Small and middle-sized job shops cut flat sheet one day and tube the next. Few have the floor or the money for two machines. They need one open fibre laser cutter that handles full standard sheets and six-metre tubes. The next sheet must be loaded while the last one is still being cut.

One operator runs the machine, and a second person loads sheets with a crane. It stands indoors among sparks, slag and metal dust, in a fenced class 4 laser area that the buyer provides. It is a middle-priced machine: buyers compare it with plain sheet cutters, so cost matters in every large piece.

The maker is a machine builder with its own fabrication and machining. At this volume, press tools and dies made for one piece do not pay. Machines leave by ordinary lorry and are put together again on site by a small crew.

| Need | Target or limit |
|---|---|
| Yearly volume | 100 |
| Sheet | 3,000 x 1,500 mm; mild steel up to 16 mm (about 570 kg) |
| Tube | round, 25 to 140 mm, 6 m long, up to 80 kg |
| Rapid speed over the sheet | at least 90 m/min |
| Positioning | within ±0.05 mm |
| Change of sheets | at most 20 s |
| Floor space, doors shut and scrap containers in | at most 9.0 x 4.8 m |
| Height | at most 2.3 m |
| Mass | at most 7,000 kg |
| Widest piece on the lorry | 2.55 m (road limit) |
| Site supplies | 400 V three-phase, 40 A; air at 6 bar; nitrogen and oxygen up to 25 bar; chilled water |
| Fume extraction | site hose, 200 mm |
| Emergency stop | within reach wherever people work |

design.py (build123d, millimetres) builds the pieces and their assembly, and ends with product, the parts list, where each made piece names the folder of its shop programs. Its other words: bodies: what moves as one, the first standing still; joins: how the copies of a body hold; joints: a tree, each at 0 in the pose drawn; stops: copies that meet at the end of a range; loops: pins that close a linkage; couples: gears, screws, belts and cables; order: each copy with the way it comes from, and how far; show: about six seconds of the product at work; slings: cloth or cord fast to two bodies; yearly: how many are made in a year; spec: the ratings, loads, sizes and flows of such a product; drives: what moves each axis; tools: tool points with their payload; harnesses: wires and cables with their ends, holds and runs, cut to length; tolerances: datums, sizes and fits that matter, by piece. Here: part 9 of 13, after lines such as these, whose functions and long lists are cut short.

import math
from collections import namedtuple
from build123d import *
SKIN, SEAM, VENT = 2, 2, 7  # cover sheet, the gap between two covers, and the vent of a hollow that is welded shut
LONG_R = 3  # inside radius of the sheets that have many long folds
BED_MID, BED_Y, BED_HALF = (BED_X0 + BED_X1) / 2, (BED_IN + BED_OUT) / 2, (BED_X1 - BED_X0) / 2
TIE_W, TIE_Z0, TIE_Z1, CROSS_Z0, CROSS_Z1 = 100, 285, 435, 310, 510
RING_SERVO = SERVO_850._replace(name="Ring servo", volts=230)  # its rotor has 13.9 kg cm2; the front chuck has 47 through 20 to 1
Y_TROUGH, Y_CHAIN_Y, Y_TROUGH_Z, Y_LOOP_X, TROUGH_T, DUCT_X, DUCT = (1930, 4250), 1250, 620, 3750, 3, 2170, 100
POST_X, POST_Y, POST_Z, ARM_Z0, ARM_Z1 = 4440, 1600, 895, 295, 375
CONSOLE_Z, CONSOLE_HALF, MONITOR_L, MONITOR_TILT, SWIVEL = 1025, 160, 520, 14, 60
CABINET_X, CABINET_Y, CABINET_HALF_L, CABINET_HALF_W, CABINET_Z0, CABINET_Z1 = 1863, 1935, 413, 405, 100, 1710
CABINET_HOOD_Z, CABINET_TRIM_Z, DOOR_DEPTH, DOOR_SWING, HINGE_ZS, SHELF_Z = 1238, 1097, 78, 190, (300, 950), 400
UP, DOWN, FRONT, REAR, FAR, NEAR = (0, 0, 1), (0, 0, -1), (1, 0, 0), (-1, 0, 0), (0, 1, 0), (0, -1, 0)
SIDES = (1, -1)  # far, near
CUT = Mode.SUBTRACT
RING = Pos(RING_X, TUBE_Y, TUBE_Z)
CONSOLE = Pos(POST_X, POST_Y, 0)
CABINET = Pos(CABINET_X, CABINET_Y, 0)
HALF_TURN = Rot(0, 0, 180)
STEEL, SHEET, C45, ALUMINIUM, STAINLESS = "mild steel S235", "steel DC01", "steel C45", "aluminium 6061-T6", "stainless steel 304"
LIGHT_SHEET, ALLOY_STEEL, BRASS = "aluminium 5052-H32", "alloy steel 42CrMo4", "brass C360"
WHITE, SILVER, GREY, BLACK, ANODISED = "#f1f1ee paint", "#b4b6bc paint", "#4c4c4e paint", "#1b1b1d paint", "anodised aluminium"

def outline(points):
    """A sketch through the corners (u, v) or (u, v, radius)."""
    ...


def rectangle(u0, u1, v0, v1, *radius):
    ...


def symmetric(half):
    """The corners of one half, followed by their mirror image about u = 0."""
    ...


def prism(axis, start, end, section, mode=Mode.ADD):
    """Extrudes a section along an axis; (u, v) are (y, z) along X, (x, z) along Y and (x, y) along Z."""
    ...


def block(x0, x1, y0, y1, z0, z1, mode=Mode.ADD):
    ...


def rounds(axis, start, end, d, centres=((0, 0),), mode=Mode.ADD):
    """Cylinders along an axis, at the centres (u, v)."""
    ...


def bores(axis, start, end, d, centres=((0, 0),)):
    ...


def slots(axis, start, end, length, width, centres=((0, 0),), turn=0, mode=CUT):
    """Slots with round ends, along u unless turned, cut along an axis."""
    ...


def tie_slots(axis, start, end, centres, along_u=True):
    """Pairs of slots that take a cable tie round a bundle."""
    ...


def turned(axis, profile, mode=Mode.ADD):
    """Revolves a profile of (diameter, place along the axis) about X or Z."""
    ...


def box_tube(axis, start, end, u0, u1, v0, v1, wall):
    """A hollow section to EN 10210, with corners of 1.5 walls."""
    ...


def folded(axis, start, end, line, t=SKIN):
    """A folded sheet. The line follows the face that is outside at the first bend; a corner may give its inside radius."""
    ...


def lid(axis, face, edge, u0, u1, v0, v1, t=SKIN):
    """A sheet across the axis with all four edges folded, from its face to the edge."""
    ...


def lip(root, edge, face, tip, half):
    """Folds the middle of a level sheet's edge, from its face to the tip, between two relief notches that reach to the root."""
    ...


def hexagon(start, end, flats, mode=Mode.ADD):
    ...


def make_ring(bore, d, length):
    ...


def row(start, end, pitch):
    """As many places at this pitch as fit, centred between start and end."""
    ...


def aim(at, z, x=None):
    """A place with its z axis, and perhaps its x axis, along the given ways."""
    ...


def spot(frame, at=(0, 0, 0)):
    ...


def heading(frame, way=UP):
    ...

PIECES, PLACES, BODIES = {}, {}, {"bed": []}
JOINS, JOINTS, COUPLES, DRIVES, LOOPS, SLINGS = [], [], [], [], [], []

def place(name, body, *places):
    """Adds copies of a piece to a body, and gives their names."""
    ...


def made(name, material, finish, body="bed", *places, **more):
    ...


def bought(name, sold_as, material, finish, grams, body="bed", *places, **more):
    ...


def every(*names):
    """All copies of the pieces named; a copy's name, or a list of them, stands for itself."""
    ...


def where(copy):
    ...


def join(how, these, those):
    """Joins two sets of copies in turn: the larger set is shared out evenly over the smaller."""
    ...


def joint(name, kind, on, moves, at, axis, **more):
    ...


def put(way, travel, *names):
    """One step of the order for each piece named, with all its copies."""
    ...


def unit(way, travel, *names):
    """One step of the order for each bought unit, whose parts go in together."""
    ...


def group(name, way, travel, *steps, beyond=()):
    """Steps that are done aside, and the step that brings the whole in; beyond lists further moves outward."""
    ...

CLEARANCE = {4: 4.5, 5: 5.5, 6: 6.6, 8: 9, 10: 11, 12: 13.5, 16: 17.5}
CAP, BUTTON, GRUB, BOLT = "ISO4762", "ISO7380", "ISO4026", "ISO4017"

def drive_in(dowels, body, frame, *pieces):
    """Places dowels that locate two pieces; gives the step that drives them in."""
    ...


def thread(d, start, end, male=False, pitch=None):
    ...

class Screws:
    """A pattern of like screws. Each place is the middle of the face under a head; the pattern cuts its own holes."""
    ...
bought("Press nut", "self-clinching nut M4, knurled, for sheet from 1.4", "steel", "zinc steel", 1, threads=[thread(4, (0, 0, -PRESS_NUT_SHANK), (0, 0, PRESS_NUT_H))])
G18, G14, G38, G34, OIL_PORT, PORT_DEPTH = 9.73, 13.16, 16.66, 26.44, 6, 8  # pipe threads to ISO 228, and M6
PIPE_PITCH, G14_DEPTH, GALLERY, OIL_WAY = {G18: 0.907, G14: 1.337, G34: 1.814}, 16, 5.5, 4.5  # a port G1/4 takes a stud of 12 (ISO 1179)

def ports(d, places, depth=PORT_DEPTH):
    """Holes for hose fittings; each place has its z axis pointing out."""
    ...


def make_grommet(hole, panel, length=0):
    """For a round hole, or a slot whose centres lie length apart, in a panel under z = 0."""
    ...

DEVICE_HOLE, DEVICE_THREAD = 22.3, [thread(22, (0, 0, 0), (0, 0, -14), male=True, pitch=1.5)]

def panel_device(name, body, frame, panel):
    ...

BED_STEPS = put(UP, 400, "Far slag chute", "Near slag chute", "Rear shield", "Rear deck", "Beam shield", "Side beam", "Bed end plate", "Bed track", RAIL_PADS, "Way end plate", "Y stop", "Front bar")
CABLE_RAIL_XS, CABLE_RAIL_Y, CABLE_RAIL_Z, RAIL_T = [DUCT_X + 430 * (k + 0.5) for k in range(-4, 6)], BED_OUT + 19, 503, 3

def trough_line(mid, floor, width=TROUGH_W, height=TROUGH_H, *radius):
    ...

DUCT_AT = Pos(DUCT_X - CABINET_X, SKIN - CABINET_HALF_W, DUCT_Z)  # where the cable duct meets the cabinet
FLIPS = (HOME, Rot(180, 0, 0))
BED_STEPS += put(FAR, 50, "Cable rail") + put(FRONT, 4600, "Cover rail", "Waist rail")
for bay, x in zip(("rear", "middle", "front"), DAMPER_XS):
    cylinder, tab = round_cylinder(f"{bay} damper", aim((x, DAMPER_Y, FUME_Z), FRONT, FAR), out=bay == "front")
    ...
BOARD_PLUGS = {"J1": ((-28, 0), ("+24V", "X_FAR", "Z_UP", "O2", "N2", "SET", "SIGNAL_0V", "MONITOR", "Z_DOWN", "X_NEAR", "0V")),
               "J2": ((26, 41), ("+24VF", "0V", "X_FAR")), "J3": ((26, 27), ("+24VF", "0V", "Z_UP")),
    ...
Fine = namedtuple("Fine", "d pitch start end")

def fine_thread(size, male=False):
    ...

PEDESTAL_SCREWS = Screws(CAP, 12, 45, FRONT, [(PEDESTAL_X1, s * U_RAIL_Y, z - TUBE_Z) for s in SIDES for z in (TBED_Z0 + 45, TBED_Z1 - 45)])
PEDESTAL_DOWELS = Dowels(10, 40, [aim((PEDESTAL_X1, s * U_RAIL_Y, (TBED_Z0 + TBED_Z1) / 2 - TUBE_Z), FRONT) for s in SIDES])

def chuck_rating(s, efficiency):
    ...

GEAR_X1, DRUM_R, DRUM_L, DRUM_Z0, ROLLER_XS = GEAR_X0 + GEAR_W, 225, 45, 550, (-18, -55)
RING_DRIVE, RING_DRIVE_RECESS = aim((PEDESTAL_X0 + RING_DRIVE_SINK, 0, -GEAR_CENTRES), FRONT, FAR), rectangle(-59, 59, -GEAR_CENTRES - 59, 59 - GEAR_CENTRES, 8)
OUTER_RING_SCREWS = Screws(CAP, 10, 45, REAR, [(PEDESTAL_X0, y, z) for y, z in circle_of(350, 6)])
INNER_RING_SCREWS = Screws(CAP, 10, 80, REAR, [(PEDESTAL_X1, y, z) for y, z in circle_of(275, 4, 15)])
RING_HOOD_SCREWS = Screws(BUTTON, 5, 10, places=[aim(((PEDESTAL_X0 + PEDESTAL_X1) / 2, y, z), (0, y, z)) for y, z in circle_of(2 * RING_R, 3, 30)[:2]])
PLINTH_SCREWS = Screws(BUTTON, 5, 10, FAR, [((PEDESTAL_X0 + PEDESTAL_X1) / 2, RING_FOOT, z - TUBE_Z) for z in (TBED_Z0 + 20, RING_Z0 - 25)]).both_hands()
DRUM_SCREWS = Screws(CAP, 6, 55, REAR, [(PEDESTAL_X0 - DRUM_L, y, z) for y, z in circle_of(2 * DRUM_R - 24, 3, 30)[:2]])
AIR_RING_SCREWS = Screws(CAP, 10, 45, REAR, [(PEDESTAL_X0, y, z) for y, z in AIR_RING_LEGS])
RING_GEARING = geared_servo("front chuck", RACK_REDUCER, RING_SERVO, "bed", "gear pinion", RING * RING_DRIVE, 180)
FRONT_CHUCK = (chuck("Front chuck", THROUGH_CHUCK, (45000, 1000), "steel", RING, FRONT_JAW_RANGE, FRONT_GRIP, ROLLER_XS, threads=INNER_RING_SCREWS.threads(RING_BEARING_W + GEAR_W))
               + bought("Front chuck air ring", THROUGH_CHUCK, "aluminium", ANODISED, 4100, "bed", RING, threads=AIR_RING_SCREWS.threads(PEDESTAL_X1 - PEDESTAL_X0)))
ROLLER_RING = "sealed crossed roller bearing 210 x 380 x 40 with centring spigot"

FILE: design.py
bought("Roller ring inner", ROLLER_RING, "bearing steel", "steel", 9800, "front chuck", *PLACES["Roller ring outer"])
made("Pedestal", STEEL, WHITE, "bed", RING)
made("Drum spacer", STEEL, "zinc steel", "bed", *[RING * screw * Pos(0, 0, -DRUM_L) for screw in DRUM_SCREWS.places])
made("Ring gear", ALLOY_STEEL, "steel", "front chuck", RING)
made("Gear pinion", ALLOY_STEEL, "steel", "gear pinion", RING * RING_DRIVE)
for name, finish in (("Ring hood", WHITE), ("Ring hood face", WHITE), ("Ring plinth", BLACK), ("Drum band", WHITE), ("Drum face", WHITE)):
    made(name, SHEET, finish, "bed", RING)
join("press", "Gear pinion", RING_GEARING.output)
join("weld", "Ring hood face", "Ring hood")
join("weld", "Drum face", "Drum band")
DRIVES.append({"joint": "front chuck", "by": RING_GEARING.motor, **chuck_rating(RING_SERVO, 0.9)})

RING_STEPS = (
    group("front chuck", FRONT, 250, *put(FRONT, 50, "Pedestal"), *unit(FRONT, 50, "Roller ring outer", "Roller ring inner"), *OUTER_RING_SCREWS.fit("bed", RING), *RING_GEARING.steps,
          *put(FRONT, 80, "Gear pinion"), *put(FRONT, 40, "Ring gear", FRONT_CHUCK), *INNER_RING_SCREWS.fit("front chuck", RING),
          *AIR_RING_SCREWS.fit("bed", RING), *put(REAR, 60, "Drum spacer"), *group("drum", REAR, 60, *put(REAR, 20, "Drum band", "Drum face")), *DRUM_SCREWS.fit("bed", RING))
    + drive_in(PEDESTAL_DOWELS, "bed", RING, "Tube bed head plate") + PEDESTAL_SCREWS.fit("bed", RING)
    + group("ring hood", FRONT, 180, *put(FRONT, 20, "Ring hood", "Ring hood face")) + put(FRONT, 180, "Ring plinth")
    + RING_HOOD_SCREWS.fit("bed", RING) + PLINTH_SCREWS.fit("bed", RING))


# ---------------------------------------------------------------- Console

POST_D, POST_BORE, COLLAR_D, COLLAR_Z, CONSOLE_BACK, CONSOLE_FRONT, LEDGE_Z = 60, 36, 85, POST_Z + 10, -40, 105, 1115
TILT = math.radians(MONITOR_TILT)
MONITOR = aim((45, 0, LEDGE_Z), (math.cos(TILT), 0, math.sin(TILT)), (-math.sin(TILT), 0, math.cos(TILT)))
CONSOLE_TOP = spot(MONITOR, (245, 0, 0))[::2]
CONSOLE_LINE = [(CONSOLE_FRONT, CONSOLE_Z), (CONSOLE_FRONT, LEDGE_Z), tuple(spot(MONITOR)[::2]), tuple(CONSOLE_TOP)]
MONITOR_SCREWS = Screws(BUTTON, 4, 8, DOWN, [(160 + a * 50, b * 50, -SKIN) for a in SIDES for b in SIDES])  # VESA 100
CONSOLE_BACK_T, KEYBOARD_T, KEYBOARD_L, KEYBOARD_RIM = 3, 4, 160, 25
CONSOLE_HATCH, HATCH_LAP, COLLAR_TOP = (-95, 95, CONSOLE_Z + 45, CONSOLE_Z + 300), 18, CONSOLE_Z - KEYBOARD_T
CONSOLE_SCREWS = Screws(BUTTON, 4, 8, REAR, [(CONSOLE_BACK - SKIN, s * (CONSOLE_HATCH[1] + HATCH_LAP / 2), sum(CONSOLE_HATCH[2:]) / 2) for s in SIDES])
ARM_PAD_Y, ARM_PAD_T, ARM_FLANGE_T = BED_Y + TIE_W / 2 - POST_Y, 12, 10  # the arm is screwed to a pad on the side tie, and travels apart
ARM_ROOT, ARM_FLANGE = ARM_PAD_Y + ARM_PAD_T + ARM_FLANGE_T, rectangle(-66, 33, TIE_Z0 + 6, ARM_Z1 + 27, 4)
ARM_FLANGE_SCREWS = Screws(CAP, 10, 20, FAR, [(x, ARM_ROOT, z) for x, z in ((18, ARM_Z1 + 14), (-50, ARM_Z1 + 14), (-50, ARM_Z0 + 10))])
SWIVEL_STOP = Screws(GRUB, 8, 20, REAR, [(-COLLAR_D / 2, 0, COLLAR_Z + 80)])
SWIVEL_CLAMP = Screws(GRUB, 8, 20, REAR, [(-POST_D / 2 - 20, 0, COLLAR_Z + 35)])
CONSOLE_STOP, NOTCH_W, NOTCH_DEPTH, COLLAR_BORE = (26, 1090), 8.4, 21.7, POST_D + 0.1
ARM_ENTRY, ARM_TIE_Y, CONSOLE_TIE, MONITOR_SOCKETS = (ARM_ROOT + 22, (ARM_Z0 + ARM_Z1) / 2), -110, (0, -70), [aim((70, s * 18, 0), DOWN, FAR) for s in SIDES]


def make_console_arm():
    with BuildPart() as arm:
        box_tube("Y", ARM_ROOT, 45, -30, 30, ARM_Z0, ARM_Z1, 4)
        bores("Z", ARM_Z1 - 4, ARM_Z1, POST_BORE)
        bores("X", -30, 0, POST_BORE, [ARM_ENTRY])
        bores("Z", ARM_Z0, ARM_Z0 + 4, 7, [(s * 8, ARM_TIE_Y) for s in SIDES])  # for a cable tie
    return arm.part


def make_console_pad():
    with BuildPart() as pad:
        prism("Y", ARM_PAD_Y, ARM_PAD_Y + ARM_PAD_T, ARM_FLANGE)
        ARM_FLANGE_SCREWS.tap()
    return pad.part


def make_console_flange():
    with BuildPart() as flange:
        prism("Y", ARM_ROOT - ARM_FLANGE_T, ARM_ROOT, ARM_FLANGE)
        ARM_FLANGE_SCREWS.clear()
    return flange.part


def make_console_post():
    z, bore = spot(SWIVEL_STOP.places[0])[2], POST_D - 12
    with BuildPart() as post:
        turned("Z", rectangle(bore, POST_D, ARM_Z1, COLLAR_TOP - 2))
        block(-POST_D, NOTCH_DEPTH - POST_D / 2, -POST_D, POST_D, z - NOTCH_W / 2, z + NOTCH_W / 2, CUT)  # its floor ends the swivel
    return post.part


def make_post_ring():
    return make_ring(POST_D, COLLAR_D - 10, COLLAR_Z - POST_Z)


def make_swivel_collar():
    with BuildPart() as collar:
        turned("Z", [(COLLAR_BORE, COLLAR_Z), (COLLAR_D, COLLAR_Z), (COLLAR_D, COLLAR_TOP - 12), (COLLAR_D + 20, COLLAR_TOP - 12), (COLLAR_D + 20, COLLAR_TOP), (COLLAR_BORE, COLLAR_TOP)])
        for screw in (SWIVEL_STOP, SWIVEL_CLAMP):
            screw.drill(screw.m, 2, -24)
    return collar.part


def make_console_shell():
    """Front and top. With the back and the keyboard tray it is welded into a closed box."""
    back, half = CONSOLE_BACK + CONSOLE_BACK_T, CONSOLE_HALF - 10 - CONSOLE_BACK_T
    with BuildPart() as shell:
        folded("Y", -half, half, [*CONSOLE_LINE, (back, CONSOLE_TOP[1])])
        prism("Z", CONSOLE_Z, CONSOLE_TOP[1], rectangle(back, 2 * CONSOLE_FRONT, -half, half, CONSOLE_BACK_T), Mode.INTERSECT)
        bores("X", CONSOLE_FRONT - SKIN, CONSOLE_FRONT, DEVICE_HOLE, [CONSOLE_STOP])
        MONITOR_SCREWS.at(MONITOR).drill(CLEARANCE[MONITOR_SCREWS.m], SKIN, -2 * SKIN)
        extrude(Plane(MONITOR) * outline(rectangle(52, 88, -38, 38, 5)), amount=2 * SKIN, both=True, mode=CUT)  # for the plugs
    return shell.part


def make_console_back():
    half = CONSOLE_HALF - 10
    with BuildPart() as back:
        folded("Z", CONSOLE_Z, CONSOLE_TOP[1], [(CONSOLE_FRONT, half), (CONSOLE_BACK, half), (CONSOLE_BACK, -half), (CONSOLE_FRONT, -half)], CONSOLE_BACK_T)
        prism("Y", -half, half, [(CONSOLE_BACK, CONSOLE_Z), *CONSOLE_LINE, (CONSOLE_BACK, CONSOLE_TOP[1])], Mode.INTERSECT)
        prism("X", CONSOLE_BACK, CONSOLE_BACK + CONSOLE_BACK_T, rectangle(*CONSOLE_HATCH, 20), CUT)
        CONSOLE_SCREWS.tap()
    return back.part


def make_console_hatch():
    y0, y1, z0, z1 = CONSOLE_HATCH
    with BuildPart() as hatch:
        prism("X", CONSOLE_BACK - SKIN, CONSOLE_BACK, rectangle(y0 - HATCH_LAP, y1 + HATCH_LAP, z0 - HATCH_LAP, z1 + HATCH_LAP, 8))
        CONSOLE_SCREWS.clear()
    return hatch.part


def make_keyboard_tray():
    """Runs on under the console as its floor."""
    with BuildPart() as tray:
        lid("Z", COLLAR_TOP, CONSOLE_Z + KEYBOARD_RIM, CONSOLE_BACK - 22, CONSOLE_FRONT + KEYBOARD_L, -CONSOLE_HALF, CONSOLE_HALF, KEYBOARD_T)
        bores("Z", COLLAR_TOP, CONSOLE_Z, POST_D - 12)
        tie_slots("Z", COLLAR_TOP, CONSOLE_Z, [CONSOLE_TIE], along_u=False)
    return tray.part


def make_monitor_case():
    with BuildPart() as case:
        prism("Z", 0, 28, rectangle(3, 3 + MONITOR_L, -CONSOLE_HALF, CONSOLE_HALF, 8))
        MONITOR_SCREWS.tap()
    return case.part


def make_monitor_glass():
    with BuildPart() as glass:
        prism("Z", 28, 30, rectangle(6, MONITOR_L, 3 - CONSOLE_HALF, CONSOLE_HALF - 3, 5))
    return glass.part


PANEL_PC = "panel computer with 21.5 inch touch screen, 24 V 60 W"
made("Console pad", STEEL, BLACK, "bed", CONSOLE)
for name in ("Console flange", "Console arm", "Console post"):
    made(name, STEEL, WHITE, "bed", CONSOLE)
made("Post ring", STEEL, SILVER, "bed", CONSOLE * Pos(0, 0, POST_Z))
made("Swivel collar", STEEL, SILVER, "console", CONSOLE)
for name, material in (("Console shell", SHEET), ("Console back", SHEET), ("Console hatch", SHEET), ("Keyboard tray", STEEL)):
    made(name, material, WHITE, "console", CONSOLE)
bought("Monitor case", PANEL_PC, "aluminium and electronics", SILVER, 4700, "console", CONSOLE * MONITOR, threads=MONITOR_SCREWS.threads(SKIN))
bought("Monitor glass", PANEL_PC, "glass", "#2c2c2e plastic", 800, "console", CONSOLE * MONITOR)
join("glue", "Monitor glass", "Monitor case")
join("weld", "Console pad", "Side tie-1")
join("weld", "Console flange", "Console arm")
join("weld", every("Console arm", "Post ring"), "Console post")
join("weld", every("Swivel collar", "Console shell", "Console back"), "Keyboard tray")
join("weld", "Console shell", "Console back")

BED_STEPS += put(DOWN, 130, "Console pad")
CONSOLE_ARM_STEPS = (group("console post", DOWN, 10, *put(UP, 140, "Console arm", "Console post", "Post ring"), *put(NEAR, 20, "Console flange"), beyond=[(0, 120, 0)])
                     + [{"put": step["put"], "path": [[0, 100, 0], [-100, 0, 0]]} for step in ARM_FLANGE_SCREWS.fit("bed", CONSOLE)])
CONSOLE_STEPS = (group("console", UP, 130, *put(DOWN, 20, "Keyboard tray", "Swivel collar"), *put(UP, 340, "Console back", "Console shell"),
                       *unit(heading(MONITOR), 120, "Monitor case", "Monitor glass"), *MONITOR_SCREWS.fit("console", CONSOLE * MONITOR),
                       *panel_device("Stop button", "console", CONSOLE * aim((CONSOLE_FRONT, *CONSOLE_STOP), FRONT), SKIN),
                       *put(REAR, 30, "Console hatch"), *CONSOLE_SCREWS.fit("console", CONSOLE))
                 + SWIVEL_STOP.fit("console", CONSOLE) + SWIVEL_CLAMP.fit("console", CONSOLE))
joint("console", "hinge", "bed", "console", spot(CONSOLE, (0, 0, COLLAR_Z)), UP, range=[-SWIVEL, SWIVEL], holds_by=CONSOLE_STEPS[-1]["put"] + every("Console post"))


# ---------------------------------------------------------------- Cabinet

WALL_Y, FLOOR_Z = CABINET_HALF_W - SKIN, CABINET_Z0 + 8
JAMB, DOOR_FLANGE, WELD_GAP, DOOR_GAP, DOOR_SEAL_W, DOOR_SEAL_T, DOOR_SEAL_INSET = 30, 30, 0.5, 4, 10, 6, 10
DOORWAY_HALF = WALL_Y - JAMB - WELD_GAP
DOOR_X0, DOOR_X1, DOOR_R, DOOR_RISE = CABINET_HALF_L + DOOR_GAP, CABINET_HALF_L + DOOR_DEPTH, 20, (347, 403)
HINGE_X, HINGE_Y, HINGE_L = CABINET_HALF_L + DOOR_GAP / 2, WALL_Y + 9, 50
LEAF_TIE, LEAF_STUD = (355, 1255), (360, 1400)  # each door's cable tie and earth stud
CABINET_FEET = [(a * 350, b * 340) for a in SIDES for b in SIDES]
BEACON, CABINET_STOP = (282, 245), (315, 1405)
DUCT_SCREWS = Screws(BUTTON, 6, 12, FAR, [(s * 68, SKIN, 0) for s in SIDES])
SOURCE_SCREWS = Screws(CAP, 8, 20, DOWN, [(s * 300, s * 190, CABINET_Z0) for s in SIDES])
UNIT_Z, UNIT_HALF, UNIT_DEPTH, MOUNTING_T, PLATE_TIE_Z, PLATE_TIE_YS = 1100, 85, 180, 4, 760, (-220, -60, 150, 240, 350, -320)
DUCT_LANES, DUCT_TIE_Y = [(-28, -1), (0, -1), (28, -1), (-18, 1), (14, 1), (-2, 1)], -40  # three on the floor, three under the roof
UNIT_SCREWS = Screws(BUTTON, 4, 8, FRONT, [(4, 0, s * (UNIT_HALF + 9)) for s in SIDES])
CONTROLLER_SOCKETS = [aim((x, y, -UNIT_HALF), DOWN) for y in row(-84, 84, 28) for x in (30, 65)] + [aim((x, y, -UNIT_HALF), DOWN) for x in (150, 105) for y in (40, 70)]
CONTROLLER_D_SUBS = [aim((x, y, -UNIT_HALF), DOWN, FAR) for x, y in ((105, 0), (150, -60))]
BUS_SOCKETS = [aim((UNIT_DEPTH, 0, z), FRONT, FAR) for z in (-15, -45, 15)]
CONTROL_UNITS = {"Servo drive 400": ("two-axis servo drive, 400 V, 2 x 5.4 A, safe torque off", 3600, (-300, -180)),
                 "Servo drive 230": ("three-axis servo drive, 230 V, 3 x 7.6 A, brake output, safe torque off", 3300, (-35,)),
                 "Inverter": ("frequency inverter, 400 V 750 W, brake output, safe torque off", 1300, (285,)),
                 "Controller": ("laser cutting controller with height control, focus driver and 32 inputs and outputs, 24 V 30 W", 2100, (150,))}  # as sold, grams, places
SOURCE_X, SOURCE_TOP = -370, FLOOR_Z + 130  # the connections on the source's back
SOURCE_WATER_PORTS, SOURCE_FIBRE = [aim((SOURCE_X - 5, y, SOURCE_TOP), UP) for y in (-105, -145)], aim((SOURCE_X - 10, 160, FLOOR_Z + 90), REAR)
SOURCE_MAINS = [aim((SOURCE_X, y, SOURCE_TOP), UP, FAR) for y in row(-20, 28, 12)]
SOURCE_CONTROL, SOURCE_INTERLOCK, SOURCE_FLOW = (aim((SOURCE_X, y, SOURCE_TOP), UP, FAR) for y in (75, 115, -65))
WATER_UNION, FLOW_SWITCH, MAINS_GLAND, GLAND_THREAD = (*[Pos(SOURCE_X - 12, y, FLOOR_Z) for y in (-365, -315)], Pos(SOURCE_X, 280, FLOOR_Z), Fine(32, 1.5, 0, -8))
UNION_H, FLOW_SWITCH_H, GLAND_H, FLOW_SOCKET = 25, 60, 30, aim((28, 0, 35), FRONT)
ISOLATOR, FAN, AIR_OUTLET = (aim(at, FAR, REAR) for at in ((-130, WALL_Y, 1050), (200, WALL_Y, 540), (200, CABINET_HALF_W, 1560)))  # the air rises past the drives
ISOLATOR_HALF, FAN_HOLE, FAN_SOCKET, GROMMET_HOLE, FIBRE_EXIT = 40, 223, aim((45, 86, -45), FAR), 40, (-80, 640)
FIBRE_HOLE, FIBRE_BORE = 70, 16  # the fibre's plug, 52 across, passes the hole; the slit grommet then goes on round the fibre
DOOR_LOCK, DOOR_LOCK_L, FIBRE_TIE = (-340, 650), DOOR_X1 - CABINET_HALF_L, (-320, spot(SOURCE_FIBRE)[1])


def on_plate(face, y, z):
    """A place on the front or the rear of the mounting plate, with its y axis upward."""
    return aim((-MOUNTING_T * (face == REAR), y, z), face, (0, face[0], 0))


# Switchgear: the mains side hangs on the rear of the mounting plate, the 24 V side on its front.
RailDevice = namedtuple("RailDevice", "sold_as grams width height depth nose shoulder poles pitch rows rail ys")
DIN_RAILS, WIRE_DUCTS = [on_plate(REAR, 0, 1560), on_plate(REAR, 0, 1250), on_plate(FRONT, 0, 1490)], [on_plate(REAR, 75, 1400), on_plate(FRONT, 85, 1360)]
DIN_RAIL_L, WIRE_DUCT_L, WIRE_DUCT_W, WIRE_DUCT_H, GATE_PITCH, POLE = 400, 450, 40, 60, 25, 17.8
DIN_RAIL_SCREWS = Screws(BUTTON, 4, 6, UP, [(s * (DIN_RAIL_L / 2 - 15), 0, 1) for s in SIDES])
WIRE_DUCT_SCREWS = Screws(BUTTON, 4, 6, UP, [(s * (WIRE_DUCT_L / 2 - 8), 0, 2) for s in SIDES])
RAIL_DEVICES = {"Main breaker": RailDevice("circuit breaker 3-pole C40 400 V", 330, 3 * POLE, 85, 68, 45, 44, 3, POLE, (30,), 0, [7 * POLE]),
                "Laser breaker": RailDevice("circuit breaker 3-pole C20 400 V", 330, 3 * POLE, 85, 68, 45, 44, 3, POLE, (30,), 0, [4 * POLE]),
                "Drive breaker": RailDevice("circuit breaker 3-pole C16 400 V", 330, 3 * POLE, 85, 68, 45, 44, 3, POLE, (30,), 0, [POLE]),
                "Single breaker": RailDevice("circuit breaker 1-pole C10 230 V", 110, POLE, 85, 68, 45, 44, 1, POLE, (30,), 0, [-POLE, -2 * POLE]),
                "Contactor": RailDevice("contactor 4-pole 25 A 400 V with mirror contact, coil 24 V DC", 490, 45, 85, 97, 51, 68, 4, 10, (30, 62), 1, [75, 10]),
                "Mains terminals": RailDevice("rail terminals 10 mm2, bridged: three for neutral, five for earth", 160, 82, 48, 42, 16, 32, 8, 10.2, (25,), 1, [-90]),
                "Safety relay": RailDevice("safety relay 24 V, four inputs of two channels, three outputs", 320, 45, 100, 115, 80, 95, 8, 5, (25, 50, 75), 2, [75]),
                "Control terminals": RailDevice("rail terminals 2.5 mm2, six fused pairs for 24 V and 0 V", 130, 75, 60, 42, 28, 32, 12, 6.2, (25,), 2, [-30]),
                "Power supply": RailDevice("rail power supply 230 V to 24 V 20 A 480 W", 1040, 85, 125, 128, 110, 115, 8, 9, (30,), 2, [-150])}
COMB_BAR, EARTH_STUD = on_plate(REAR, 3 * POLE, spot(DIN_RAILS[0])[2] + RAIL_DEVICES["Main breaker"].height / 2), on_plate(REAR, -300, 1450)
PLATE_GROMMETS, DRIVE_TIE_Z, DRIVE_TIE_YS = [on_plate(FRONT, -260, 1290), on_plate(FRONT, 360, 1240)], 1310, (-110, 190)  # for the mains, for 24 V
STOP_TIE_YS, STOP_TIE_ZS = (50, 250), (1235, 965)  # the leads of two stop buttons go down between the units
REAR_TIE_YS, REAR_TIE_ZS, DOOR_TIE, REAR_DOOR_TIE, BOND_TIE = (10, 295), (920, 560), (350, 1560), (300, 1560), (-371, UNIT_Z)


def make_cabinet_floor():
    with BuildPart() as floor:
        prism("Z", CABINET_Z0, FLOOR_Z, rectangle(SKIN - CABINET_HALF_L, CABINET_HALF_L - SKIN, SKIN - WALL_Y, WALL_Y - SKIN, 5))
        block(-CABINET_HALF_L, CABINET_HALF_L, -DOORWAY_HALF, DOORWAY_HALF, CABINET_Z0, FLOOR_Z)  # under the sills
        bores("Z", CABINET_Z0, FLOOR_Z, 12, CABINET_FEET)
        SOURCE_SCREWS.clear()
        ports(G34, [WATER_UNION, FLOW_SWITCH])
        ports(GLAND_THREAD.d, [MAINS_GLAND])
    return floor.part


def make_cabinet_foot():
    with BuildPart() as foot:
        turned("Z", [(0, 0), (80, 0), (80, 10), (24, 24), (12, 24), (12, FLOOR_Z + 10), (0, FLOOR_Z + 10)])
        hexagon(CABINET_Z0 - 10, CABINET_Z0, 18)
    return foot.part


def wall_sheet(side):
    folded("Z", CABINET_Z0, CABINET_Z1 - 2 * SKIN, trough_line(0, side * WALL_Y, 2 * CABINET_HALF_L, -JAMB * side))


def make_wall_grommet():
    with BuildPart() as grommet:
        add(make_grommet(FIBRE_HOLE, SKIN))
        turned("Z", rectangle(FIBRE_BORE, FIBRE_HOLE - 4, -SKIN - 2, 2))
        block(0, FIBRE_HOLE, -0.25, 0.25, -SKIN - 2, 2, CUT)
    return grommet.part


def make_cabinet_wall():
    x, z = spot(DUCT_AT)[::2]
    with BuildPart() as wall:
        wall_sheet(-1)
        prism("Y", -WALL_Y, 0, rectangle(x - 45, x + 45, z - 45, z + 45, 8), CUT)
        bores("Y", -WALL_Y, 0, FIBRE_HOLE, [FIBRE_EXIT])
        DUCT_SCREWS.at(DUCT_AT).clear()
    return wall.part


def make_cabinet_far_wall():
    with BuildPart() as wall:
        wall_sheet(1)
        ports(DEVICE_HOLE, [ISOLATOR])
        for opening, side in ((FAN, FAN_HOLE), (AIR_OUTLET, FAN_HOLE + 6)):
            with Locations(opening):
                Box(side, side, 6 * SKIN, mode=CUT)
    return wall.part


def make_cabinet_hood():
    with BuildPart() as hood:
        folded("X", -CABINET_HALF_L, CABINET_HALF_L, trough_line(0, CABINET_Z1, 2 * CABINET_HALF_W, CABINET_HOOD_Z - CABINET_Z1))
        for s in SIDES:
            lip(s * (CABINET_HALF_L - 3 * SKIN), s * CABINET_HALF_L, CABINET_Z1, CABINET_Z1 - JAMB, DOORWAY_HALF)
        bores("Z", CABINET_Z1 - SKIN, CABINET_Z1, DEVICE_HOLE, [BEACON])
        with Locations(AIR_OUTLET):
            Box(FAN_HOLE, FAN_HOLE, 4 * SKIN, mode=CUT)
    return hood.part


def make_door_sill():
    with BuildPart() as sill:
        block(CABINET_HALF_L - SKIN, CABINET_HALF_L, -DOORWAY_HALF, DOORWAY_HALF, FLOOR_Z, CABINET_Z0 + JAMB)
    return sill.part


def make_cabinet_trim():
    with BuildPart() as trim:
        block(-CABINET_HALF_L, CABINET_HALF_L, -CABINET_HALF_W, -WALL_Y, CABINET_TRIM_Z, CABINET_HOOD_Z - 1)
    return trim.part


def make_cabinet_shelf():
    with BuildPart() as shelf:
        lid("Z", SHELF_Z, SHELF_Z - 30, 60 - CABINET_HALF_L, CABINET_HALF_L - 60, SKIN - WALL_Y, WALL_Y - SKIN)
        tie_slots("Z", SHELF_Z - SKIN, SHELF_Z, [FIBRE_TIE])
    return shelf.part


def make_mounting_plate():
    half = WALL_Y - SKIN
    with BuildPart() as plate:
        folded("Z", SHELF_Z, CABINET_Z1 - 60, [(-30, half), (0, half), (0, -half), (-30, -half)], MOUNTING_T)
        for name in CONTROL_UNITS:
            UNIT_SCREWS.at(*[CABINET.inverse() * at for at in PLACES[name]]).tap()
        DIN_RAIL_SCREWS.at(*DIN_RAILS).tap()
        WIRE_DUCT_SCREWS.at(*WIRE_DUCTS).tap()
        ports(GROMMET_HOLE, PLATE_GROMMETS)
        tie_slots("X", -MOUNTING_T, 0, [(y, PLATE_TIE_Z) for y in PLATE_TIE_YS] + [(y, z) for y in REAR_TIE_YS for z in REAR_TIE_ZS] + [DOOR_TIE, REAR_DOOR_TIE, BOND_TIE], along_u=False)
        tie_slots("X", -MOUNTING_T, 0, [(y, z) for y in STOP_TIE_YS for z in STOP_TIE_ZS], along_u=False)
        tie_slots("X", -MOUNTING_T, 0, [(y, DRIVE_TIE_Z) for y in DRIVE_TIE_YS])
    return plate.part


def unit_terminals(count):
    """The row of terminals on top of a unit."""
    return [aim((40, y, UNIT_HALF), UP, FAR) for y in row(-5 * count, 5 * count, 10)]


def unit_case(width, terminals):
    """A ventilated case that hangs on the mounting plate: supply on top, field bus and display in front, sockets underneath."""
    block(0, UNIT_DEPTH, -width / 2, width / 2, -UNIT_HALF, UNIT_HALF)
    block(0, 4, -width / 2, width / 2, -UNIT_HALF - 18, UNIT_HALF + 18)
    block(UNIT_DEPTH - 2, UNIT_DEPTH, -20, 20, 45, 70, CUT)
    slots("Z", UNIT_HALF - 2, UNIT_HALF, UNIT_DEPTH - 80, 5, [(UNIT_DEPTH / 2 + 20, y) for y in row(8 - width / 2, width / 2 - 8, 11)])
    ports(6, unit_terminals(terminals))
    UNIT_SCREWS.clear()


def drive_sockets(axes):
    """For each axis of a drive, the sockets for power and encoder."""
    return [[aim((x, y, -UNIT_HALF), DOWN) for x in (60, 130)] for y in row(-25 * axes, 25 * axes, 50)]


def make_drive(axes):
    with BuildPart() as drive:
        unit_case(50 * axes + 10, 8 if axes > 2 else 4)
    return drive.part


def make_controller():
    with BuildPart() as controller:
        unit_case(190, 16)
    return controller.part


def make_laser_source():
    with BuildPart() as source:  # 19 inch, 4 units
        block(-350, 350, -222, 222, FLOOR_Z, FLOOR_Z + 177)
        block(350, 353, -241.3, 241.3, FLOOR_Z, FLOOR_Z + 177)
        block(SOURCE_X - 18, -350, -80, 130, SOURCE_TOP - 70, SOURCE_TOP)  # terminal box
        block(SOURCE_X - 25, -350, -165, -85, SOURCE_TOP - 40, SOURCE_TOP)
        rounds("X", spot(SOURCE_FIBRE)[0], -350, 24, [spot(SOURCE_FIBRE)[1:]])
        ports(G34, SOURCE_WATER_PORTS, G14_DEPTH)
        ports(6, SOURCE_MAINS)
        SOURCE_SCREWS.tap()
    return source.part


def make_water_union(high=UNION_H):
    """Screwed into the floor; the chiller's hose comes from below. The strainer or the paddle between its ports is not drawn."""
    with BuildPart() as union:
        rounds("Z", -14, 0, G34)
        hexagon(0, high, 32)
        bores("Z", -14, 0, 19)
        ports(G34, [Pos(0, 0, high)], G14_DEPTH)
    return union.part


def make_flow_switch():
    with BuildPart() as switch:
        add(make_water_union(FLOW_SWITCH_H))
        rounds("X", spot(FLOW_SOCKET)[0], -10, 12, [spot(FLOW_SOCKET)[1:]])
    return switch.part


def make_mains_gland():
    with BuildPart() as gland:
        turned("Z", [(0, -11), (GLAND_THREAD.d, -11), (GLAND_THREAD.d, 10), (35, 10), (35, GLAND_H, 6), (0, GLAND_H)])
        hexagon(0, 6, 36)
        hexagon(10, 20, 36)
        bores("Z", -11, GLAND_H, 18.4)
    return gland.part


def make_din_rail():
    with BuildPart() as rail:  # IEC 60715, 35 x 7.5
        prism("X", -DIN_RAIL_L / 2, DIN_RAIL_L / 2, symmetric([(13.5, 0), (13.5, 6.5), (17.5, 6.5), (17.5, 7.5), (12.5, 7.5), (12.5, 1)]))
        DIN_RAIL_SCREWS.clear()
    return rail.part


def make_wire_duct():
    half, side = WIRE_DUCT_L / 2, WIRE_DUCT_W / 2
    with BuildPart() as duct:  # with its lid on
        block(-half, half, -side, side, 0, WIRE_DUCT_H)
        block(-half, half, 2 - side, side - 2, 2, WIRE_DUCT_H - 2, CUT)
        slots("Y", -side, side, WIRE_DUCT_H - 10, 15, [(x, WIRE_DUCT_H / 2) for x in row(-half, half, GATE_PITCH)], turn=90)
        WIRE_DUCT_SCREWS.clear(sunk=WIRE_DUCT_H)
    return duct.part


def device_terminals(r, side, tier=0):
    """A row of terminals on top of a rail device (1) or under it (-1)."""
    return [aim((x, side * r.height / 2, r.rows[tier]), (0, side, 0)) for x in row(-r.poles * r.pitch / 2, r.poles * r.pitch / 2, r.pitch)]


def make_rail_device(name):
    r, face = RAIL_DEVICES[name], 7.5
    clip = [(17.52, face), (17.52, face - 1), (16, face - 1), (16, 2)]
    with BuildPart() as device:
        prism("X", -r.width / 2, r.width / 2, symmetric(clip + [(r.height / 2, 2), (r.height / 2, face + r.shoulder), (r.nose / 2, face + r.shoulder), (r.nose / 2, face + r.depth)]))
        for s in SIDES:
            ports(0.7 * min(r.pitch, 10), [port for tier in range(len(r.rows)) for port in device_terminals(r, s, tier)])
            ports(0.6 * min(r.pitch, 10), [Pos(spot(port)[0], s * (r.height + r.nose) / 4, face + r.shoulder) for port in device_terminals(r, s)], 4)
        if r.pitch == POLE:
            block(3 - r.width / 2, r.width / 2 - 3, 2, 9, r.depth, face + r.depth + 9)  # toggle
    return device.part


def make_comb_bar():
    with BuildPart() as comb:  # joins the tops of the breakers
        block(-5.5 * POLE, 5.5 * POLE, 0, 15, 20, 40)
        rounds("Y", -8, 0, 7, [(k * POLE, 30) for k in range(-5, 6)])
    return comb.part


def make_earth_stud():
    with BuildPart() as stud:
        turned("Z", [(0, 0), (14, 0), (14, 3), (6, 3), (6, 16), (0, 16)])
        hexagon(4.5, 10, 10)
    return stud.part


def isolator_terminals(side):
    return [aim((x, side * ISOLATOR_HALF, -45), (0, side, 0)) for x in row(-40, 40, 16)]


def make_isolator():
    with BuildPart() as isolator:
        prism("Z", -72, -SKIN, rectangle(-44, 44, -ISOLATOR_HALF, ISOLATOR_HALF, 3))
        rounds("Z", -SKIN, 10, 22)
        ports(7, isolator_terminals(1) + isolator_terminals(-1))
    return isolator.part


def make_isolator_handle():
    with BuildPart() as handle:
        prism("Z", 0, 6, rectangle(-33, 33, -33, 33, 5))
        rounds("Z", 6, 16, 56)
        prism("Z", 16, 32, rectangle(-7, 7, -27, 27, 5))
        bores("Z", 0, 12, 22)
    return handle.part


def make_air_outlet():
    half = FAN_HOLE / 2 - 0.1
    with BuildPart() as outlet:
        prism("Z", 0, 5, rectangle(-126, 126, -126, 126, 6))
        block(-half, half, -half, half, -25, 0)
        prism("Y", -20, 20, symmetric([(half + 0.6, -SKIN), (half, -SKIN - 5)]))  # barbs
        block(1.5 - half, half - 1.5, 1.5 - half, half - 1.5, -25, 2, CUT)
        slots("Z", 2, 5, FAN_HOLE - 12, 7, [(0, y) for y in row(-108, 108, 12)])
    return outlet.part


def make_filter_fan():
    half = FAN_HOLE / 2 - 0.1
    with BuildPart() as fan:
        add(make_air_outlet())
        block(-half, half, -half, half, -27, -25)
        block(-86, 86, -86, 86, -63, -25)
        bores("Z", -63, -25, 162)
        rounds("Z", -63, -30, 65)
        with Locations(*[Rot(0, 0, 360 * k / 7) * Pos(56, 0, -46) * Rot(40, 0, 0) for k in range(7)]):
            Box(54, 30, 1.5)
    return fan.part


def door_line(proud, r, *rear_r):
    half, x = WALL_Y + proud, DOOR_X1 - SKIN + proud
    return [(DOOR_X0, half, *rear_r), (x, half, r), (x, -half, r), (DOOR_X0, -half, *rear_r)]


def door_leaf(hinged, *holes):
    """Both sides end in a return flange, which carries the seal; that on the hinged side has a tab for a cable tie."""
    (y, z), edge = LEAF_TIE, WALL_Y - DOOR_FLANGE
    folded("Z", CABINET_Z0 + SKIN, CABINET_Z1 - SKIN, [(DOOR_X0, edge), *door_line(0, DOOR_R - 2 * SKIN, LONG_R), (DOOR_X0, -edge)])
    bores("X", DOOR_X0, DOOR_X1, DEVICE_HOLE, [(hinged * DOOR_LOCK[0], DOOR_LOCK[1]), *holes])
    prism("X", DOOR_X0, DOOR_X0 + SKIN, [(hinged * edge, z - 15), (hinged * edge, z + 15), (hinged * (y - 15), z + 15, 8), (hinged * (y - 15), z - 15, 8)])
    tie_slots("X", DOOR_X0, DOOR_X0 + SKIN, [(hinged * y, z)], along_u=False)


def make_front_door():
    with BuildPart() as door:
        door_leaf(1, CABINET_STOP)
    return door.part


def make_rear_door():
    with BuildPart() as door:
        door_leaf(-1)
    return door.part


def make_door_seal():
    squeeze = DOOR_SEAL_T - DOOR_GAP
    with BuildPart() as seal:  # at its free size; the door's flanges squeeze it by a third against jambs, lintel and sill
        for inset, mode in ((DOOR_SEAL_INSET, Mode.ADD), (DOOR_SEAL_INSET + DOOR_SEAL_W, CUT)):
            prism("X", CABINET_HALF_L - squeeze / 2, DOOR_X0 + squeeze / 2, rectangle(inset - WALL_Y, WALL_Y - inset, CABINET_Z0 + inset, CABINET_Z1 - inset), mode)
    return seal.part


def make_door_lock_case():
    with BuildPart() as case:
        turned("Z", [(10.1, 0.05 - DOOR_LOCK_L), (22, 0.05 - DOOR_LOCK_L), (22, -5), (28, -5), (28, -SKIN), (22, -SKIN), (22, 2), (16.1, 2), (16.1, -8), (10.1, -8)])
        block(-11, 11, 0, 11, -DOOR_LOCK_L, 4.1 - DOOR_LOCK_L, CUT)  # its ends stop the quarter turn
    return case.part


def make_door_lock_cam():
    with BuildPart() as cam:
        prism("Z", -DOOR_LOCK_L - 4, -DOOR_LOCK_L, rectangle(-11, 45, -11, 11, 8))
        for axis, edge, land in (("X", -11, 1), ("Y", 45, 39)):  # ramps that draw the door in
            prism(axis, -11 if axis == "Y" else 15, 45, [(edge, -DOOR_LOCK_L - 3.4), (edge, -DOOR_LOCK_L), (land, -DOOR_LOCK_L)], CUT)
        turned("Z", [(0, -DOOR_LOCK_L), (10, -DOOR_LOCK_L), (10, -7.95), (16, -7.95), (16, -5), (0, -5)])
        block(-4, 4, -4, 4, -5, 2)
        block(0, 8, 0, 8, -DOOR_LOCK_L, 4 - DOOR_LOCK_L)
    return cam.part


def make_door_end():
    with BuildPart() as end:
        prism("Z", 0, SKIN, door_line(0, DOOR_R - SKIN, LONG_R + SKIN))
        lip(DOOR_X0 + 3 * SKIN, DOOR_X0, 0, DOOR_FLANGE, WALL_Y - DOOR_FLANGE - WELD_GAP)  # for the seal
    return end.part


def make_door_overlay(lower, upper):
    """A sheet round the front door between two edges, each given by its heights at the near and the far side."""
    ys = (-CABINET_HALF_W, DOOR_R - CABINET_HALF_W, CABINET_HALF_W - DOOR_R, CABINET_HALF_W)
    with BuildPart() as overlay:
        folded("Z", CABINET_TRIM_Z, CABINET_Z1, door_line(SKIN, DOOR_R - SKIN))
        prism("X", DOOR_X0, DOOR_X1, [(y, lower[y > 0]) for y in ys] + [(y, upper[y > 0]) for y in ys[::-1]], Mode.INTERSECT)
    return overlay.part


def make_door_fascia():
    return make_door_overlay((CABINET_HOOD_Z, CABINET_HOOD_Z + DOOR_RISE[0]), (CABINET_Z1, CABINET_Z1))


def make_door_trim():
    return make_door_overlay((CABINET_TRIM_Z, CABINET_TRIM_Z + DOOR_RISE[1]), (CABINET_HOOD_Z - 1, CABINET_HOOD_Z - 1 + DOOR_RISE[0]))


def make_hinge_pin():
    with BuildPart() as half:
        turned("Z", [(0, -HINGE_L), (16, -HINGE_L), (16, 0), (9, 0), (9, 30), (0, 30)])
        block(-20, -DOOR_GAP / 2, WALL_Y - HINGE_Y, -5, -HINGE_L, 0)
    return half.part


def make_hinge_socket():
    with BuildPart() as half:
        turned("Z", [(9.1, 0), (16, 0), (16, HINGE_L), (0, HINGE_L), (0, 32), (9.1, 32)])
        block(DOOR_GAP / 2, 20, WALL_Y - HINGE_Y, -5, 0, HINGE_L)
    return half.part


def make_cable_duct():
    half, y = DUCT / 2, Y_CHAIN_Y - CABINET_Y + WALL_Y
    with BuildPart() as duct:
        box_tube("Y", y - 60, -6, -half, half, -half, half, 3)
        prism("Z", 0, half, rectangle(-40, 40, y - 45, y + 45, 10), CUT)
        for x, side in DUCT_LANES:
            bores("Z", 0, side * half, 7, [(x + s * 8, DUCT_TIE_Y) for s in SIDES])  # for cable ties
    return duct.part


def make_duct_flange():
    with BuildPart() as flange:
        prism("Y", -6, 0, rectangle(-82, 82, -56, 56, 8))
        prism("Y", -6, 0, rectangle(-45, 45, -45, 45, 8), CUT)
        DUCT_SCREWS.tap()
    return flange.part


def make_beacon_stem():
    with BuildPart() as stem:
        turned("Z", [(0, -14), (22, -14), (22, 0), (80, 0), (80, 6), (34, 22), (24, 26), (24, 105), (55, 120), (55, 160), (0, 160)])
    return stem.part


def make_beacon_lens():
    with BuildPart() as lens:
        turned("Z", [(51, 160), (55, 160), (55, 246, 10), (0, 246), (0, 244), (51, 244, 8)])
    return lens.part


BEACON_UNIT, DOORS = "red LED beacon 55 on a stem, 24 V 2 W", {"front": CABINET, "rear": CABINET * HALF_TURN}
for name, material, finish in (("Cabinet floor", STEEL, WHITE), ("Cabinet hood", SHEET, BLACK), ("Cabinet shelf", SHEET, WHITE), ("Mounting plate", STEEL, WHITE)):
    made(name, material, finish, "bed", CABINET)
CABINET_WALLS = made("Cabinet wall", SHEET, WHITE, "bed", CABINET) + made("Cabinet far wall", SHEET, WHITE, "bed", CABINET)
made("Cabinet trim", LIGHT_SHEET, SILVER, "bed", *DOORS.values())
made("Door sill", SHEET, WHITE, "bed", *DOORS.values())
made("Door end", SHEET, WHITE)
made("Door crown", SHEET, BLACK, folder="door_end")
made("Door fascia", SHEET, BLACK, "front door", CABINET)
made("Door trim", LIGHT_SHEET, SILVER, "front door", CABINET)

bought("Cabinet foot", "levelling foot M12 with lock nut, pad 80", "steel", "zinc steel", 650, "bed", *[CABINET * Pos(x, y, 0) for x, y in CABINET_FEET],
       threads=[thread(12, (0, 0, CABINET_Z0), (0, 0, FLOOR_Z + 10), male=True)])
bought("Laser source", "fibre laser source 3 kW 1070 nm, water-cooled, 400 V 9 kW, QBH", "steel and aluminium", "grey paint", 55000, "bed", CABINET, threads=SOURCE_SCREWS.threads(8))
bought("Beacon stem", BEACON_UNIT, "abs", "#b4b6bc plastic", 180, "bed", CABINET * Pos(*BEACON, CABINET_Z1), threads=DEVICE_THREAD)

bought("Beacon lens", BEACON_UNIT, "polycarbonate", "red plastic", 38, "bed", *PLACES["Beacon stem"])
for name, (sold_as, grams, ys) in CONTROL_UNITS.items():
    bought(name, sold_as, "aluminium and electronics", "grey plastic", grams, "bed", *[CABINET * Pos(0, y, UNIT_Z) for y in ys])
bought("DIN rail", f"top hat rail 35 x 7.5, {DIN_RAIL_L} long", "steel", "zinc steel", 140, "bed", *[CABINET * rail for rail in DIN_RAILS])
bought("Wire duct", f"slotted wiring duct {WIRE_DUCT_W} x {WIRE_DUCT_H} with lid, {WIRE_DUCT_L} long", "PVC", "grey plastic", 190, "bed", *[CABINET * duct for duct in WIRE_DUCTS])
for name, r in RAIL_DEVICES.items():
    join("clamp", bought(name, f"{r.sold_as}, with rail clip", "PA6-GF30 V0", "light grey plastic", r.grams, "bed", *[CABINET * Pos(0, y, 0) * DIN_RAILS[r.rail] for y in r.ys]), every("DIN rail")[r.rail])
for name, sold_as, material, finish, grams, at, *threads in (
        ("Comb bar", "insulated comb busbar, three phases, 11 pins, 63 A", "copper and PVC", "light grey plastic", 110, COMB_BAR),
        ("Earth stud", "weld-on earth stud M6 with collar and nut", "steel", "zinc steel", 9, EARTH_STUD),
        ("Isolator", "isolator switch 4-pole 63 A 400 V with earth terminal", "PA6-GF30 V0", "light grey plastic", 380, ISOLATOR, thread(22, (0, 0, 0), (0, 0, 10), True, 1.5)),
        ("Isolator handle", "lockable red and yellow front for an isolator", "pa6", "red plastic", 70, ISOLATOR, thread(22, (0, 0, 0), (0, 0, 12), pitch=1.5)),
        ("Mains gland", "nylon cable gland M32 x 1.5 with long thread, for a cable of 15 to 21", "pa6", "grey plastic", 25, MAINS_GLAND, fine_thread(GLAND_THREAD, True)),
        ("Water union", "bulkhead union G3/4 with strainer, bore 19", "brass", "brass", 120, WATER_UNION, thread(G34, (0, 0, 0), (0, 0, -14), True, PIPE_PITCH[G34])),
        ("Flow switch", "water flow switch G3/4, closes at 20 L/min, 24 V, plug M12", "brass", "brass", 310, FLOW_SWITCH, thread(G34, (0, 0, 0), (0, 0, -14), True, PIPE_PITCH[G34])),
        ("Filter fan", f"cabinet filter fan, cut-out {FAN_HOLE}, 230 m3/h, 24 V 20 W", "ABS V0", "light grey plastic", 1150, FAN),
        ("Air outlet", f"cabinet outlet filter, cut-out {FAN_HOLE}", "ABS V0", "light grey plastic", 340, AIR_OUTLET)):
    bought(name, sold_as, material, finish, grams, "bed", CABINET * at, threads=threads)
bought("Plate grommet", f"rubber grommet for a {GROMMET_HOLE} mm hole, {GROMMET_HOLE} x 32, {MOUNTING_T} mm panel", "rubber", "black rubber", 7, "bed", *[CABINET * at for at in PLATE_GROMMETS], flexible=True)
bought("Wall grommet", f"slit rubber grommet for a {FIBRE_HOLE} mm hole, {FIBRE_HOLE} x {FIBRE_BORE}, {SKIN} mm panel", "rubber", "black rubber", 29, "bed",
       CABINET * aim((FIBRE_EXIT[0], -WALL_Y, FIBRE_EXIT[1]), NEAR, UP), flexible=True)
for name in ("Cabinet floor", "Cabinet hood", "Cabinet shelf", "Mounting plate"):
    join("weld", name, CABINET_WALLS)
join("glue", "Cabinet trim", CABINET_WALLS)
join("weld", "Door sill", "Cabinet floor")
BED_STUD, = place("Earth stud", "bed", Pos(DUCT_X, CABLE_RAIL_Y, CABLE_RAIL_Z))
DOOR_STUDS = [place("Earth stud", f"{end} door", CABINET * aim((s * (DOOR_X1 - 2 * SKIN), *LEAF_STUD), (-s, 0, 0)))[0] for end, s in zip(DOORS, SIDES)]
join("clamp", "Main breaker", "Comb bar")
join("snap", every("Filter fan", "Air outlet"), every("Cabinet far wall", "Cabinet hood"))


def cabinet_door(end, side, crown):
    """Places a door that is hinged at the far side, the upper hinge upside down so that it stays on; gives the steps that weld it."""
    body = f"{end} door"
    leaf = made(body.capitalize(), SHEET, WHITE, body, DOORS[end])
    ends = place("Door end", body, DOORS[end] * Pos(0, 0, CABINET_Z0)) + place(crown, body, DOORS[end] * aim((0, 0, CABINET_Z1), DOWN))
    hinges = [CABINET * Pos(side * HINGE_X, HINGE_Y, z) * Rot(0, 0, 90 - 90 * side) * flip for z, flip in zip(HINGE_ZS, FLIPS)]
    pins, sockets = ([bought(f"{hand} hinge {half}", f"weld-on hinge 16 x 100, {hand.lower()} hand", "steel", WHITE, grams, on, at)[0] for hand, at in zip(("Right", "Left")[::side], hinges)]
                     for half, grams, on in (("pin", 115, "bed"), ("socket", 85, body)))
    latch, at, sold_as = f"{end} lock", CABINET * aim((side * (DOOR_X1 - SKIN), *DOOR_LOCK), (side, 0, 0), NEAR), "weld-in quarter turn lock with friction spring, square 8"
    lock = bought("Door lock case", sold_as, "steel", WHITE, 170, body, at) + bought("Door lock cam", sold_as, "steel", "zinc steel", 90, latch, at)
    seal = bought("Door seal", f"self-adhesive foam door seal {DOOR_SEAL_W} x {DOOR_SEAL_T}", "EPDM foam", "black rubber", 40, body, DOORS[end])
    join("weld", ends + sockets + lock[:1], leaf)
    join("weld", pins, "Cabinet far wall")
    join("glue", seal, leaf)
    joint(body, "hinge", "bed", body, spot(hinges[0]), (0, 0, side), range=[0, DOOR_SWING], holds_by="hand", after={latch: 90})
    joint(latch, "hinge", body, latch, spot(at), heading(at), range=[0, 90], holds_by=lock)
    return put(DOWN, 40, leaf, ends[0]) + put(UP, 40, ends[1]) + unit(FAR, 20, pins, sockets) + put((-side, 0, 0), 100, lock, seal)


FRONT_DOOR, REAR_DOOR = cabinet_door("front", 1, "Door crown"), cabinet_door("rear", -1, "Door end")
join("weld", "Door fascia", "Front door")
join("glue", "Door trim", "Front door")
join("weld", "Earth stud", every("Mounting plate", "Cable rail", "Front door", "Rear door"))

BED_STEPS += put(FAR, 50, BED_STUD)
# The doors are hung before painting, and stand open while the cabinet is fitted out; the order brings them last, shut
CABINET_STEPS = (
    group("cabinet", FAR, 100, *put(UP, 0, "Cabinet floor"), *put(NEAR, 40, "Cabinet wall"), *put(FAR, 40, "Cabinet shelf", "Mounting plate", "Cabinet far wall"), *put(REAR, 450, "Earth stud-1"),
          *put(UP, 500, "Cabinet hood"), *put(FRONT, 10, "Door sill-1"), *put(REAR, 10, "Door sill-2"),
          *put(NEAR, 20, "Cabinet trim-1", "Wall grommet"), *put(FAR, 20, "Cabinet trim-2"), *put(DOWN, 30, "Cabinet foot"),
          {"put": every("Laser source"), "path": [[0, 0, JAMB], [820, 0, 0]]}, *SOURCE_SCREWS.fit("bed", CABINET), *unit(UP, 30, "Beacon stem", "Beacon lens"),
          {"put": place("Device nut", "bed", where("Beacon stem-1") * Pos(0, 0, -SKIN)), "path": [[0, 0, -30], [200, 0, 0]]},
          {"put": every("Water union"), "path": [[0, 0, 45], [0, 30, 0], [-100, 0, 0]]}, {"put": every("Mains gland", "Flow switch"), "path": [[0, 0, 45], [-100, 0, 0]]},
          {"put": every("Isolator"), "path": [[0, -60, 0], [-400, 0, 0]]}, *put(FAR, 80, "Isolator handle", "Filter fan", "Air outlet"), *put(FRONT, 450, "Plate grommet"),
          *[step for copy in every("DIN rail", "Wire duct") for step in put(heading(where(copy)), 450, copy)],
          *DIN_RAIL_SCREWS.fit("bed", *PLACES["DIN rail"]), *WIRE_DUCT_SCREWS.fit("bed", *PLACES["Wire duct"]),
          *[{"put": [copy], "path": [[0, CABINET_Y - 250 - spot(where(copy))[1], 0], heading(where(copy), (0, 0, 450))]} for copy in every(*RAIL_DEVICES)],
          {"put": every("Comb bar"), "path": [[0, 0, 15], [-450, 0, 0]]})
    + put(FRONT, 500, *CONTROL_UNITS) + UNIT_SCREWS.fit("bed", *map(where, every(*CONTROL_UNITS)))
    + DUCT_SCREWS.fit("bed", CABINET * DUCT_AT) + group("rear door", FAR, 20, *REAR_DOOR, *put(FRONT, 20, DOOR_STUDS[1]), beyond=[(-200, 0, 0)])
    + group("front door", FAR, 20, *FRONT_DOOR, *put(REAR, 20, DOOR_STUDS[0]), *put(FRONT, 100, "Door fascia", "Door trim"),
            *panel_device("Stop button", "front door", CABINET * aim((DOOR_X1 - SKIN, *CABINET_STOP), FRONT), SKIN), beyond=[(200, 0, 0)]))


# ---------------------------------------------------------------- Cables and hoses
# The hoses' fittings (screwed for cutting gas and the source's water, else push-in), and the edge strip in the cut-outs that have no grommet, are not drawn as pieces

Lead = namedtuple("Lead", "kind d cores", defaults=[()])  # each core with its use and colour
PHASES = (("U", "black"), ("V", "brown"), ("W", "grey"), ("PE", "green-yellow"))
MOTOR_CABLE, LIGHT_MOTOR_CABLE = Lead("4x1.5 screened chain cable 600 V", 8.5, PHASES), Lead("4x0.75 screened chain cable 600 V", 6.9, PHASES)
BRAKE_MOTOR_CABLE = Lead("6x0.75 screened chain cable 600 V", 8.1, (*PHASES, ("brake", "red"), ("brake return", "white")))
ENCODER_CABLE = Lead("6x0.25 screened twisted chain cable", 6.1, (("5V", "red 0.5 mm2"), ("ground", "black 0.5 mm2"), ("battery", "orange"), ("battery return", "white"), ("data A", "blue"), ("data B", "violet")))
SENSOR_CABLE = Lead("3x0.25 cable", 4.3, (("+24V", "brown"), ("0V", "blue"), ("signal", "black")))
COIL_CABLE, BUTTON_CABLE = Lead("2x0.5 chain cable", 5, (("on", "brown"), ("0V", "blue"))), Lead("2x0.5 chain cable", 5, (("+24V", "brown"), ("signal", "black")))
VALVE_CABLE = Lead("9x0.25 cable", 7, (*zip("12345678", "white brown green yellow grey pink red violet".split()), ("0V", "blue")))
HEIGHT_CABLE, FOCUS_CABLE, PRESSURE_CABLE = (Lead(f"{len(uses)}x0.25 screened chain cable", d, (*zip(uses, ("brown", "white", "blue", "black", "grey")),))
                                             for d, uses in ((5.3, ("+24V", "touch", "0V", "gap")), (5.3, ("A", "A return", "B", "B return")), (5.7, BOARD_PLUGS["J6"][1])))
CORE_COLOURS = "white brown green yellow grey pink blue red black violet grey-pink".split()  # DIN 47100
TRUNK_CABLE = Lead("12x0.25 screened chain cable", 7.9, (*zip(BOARD_PLUGS["J1"][1], CORE_COLOURS),))  # the gas pressure's signals have a return of their own
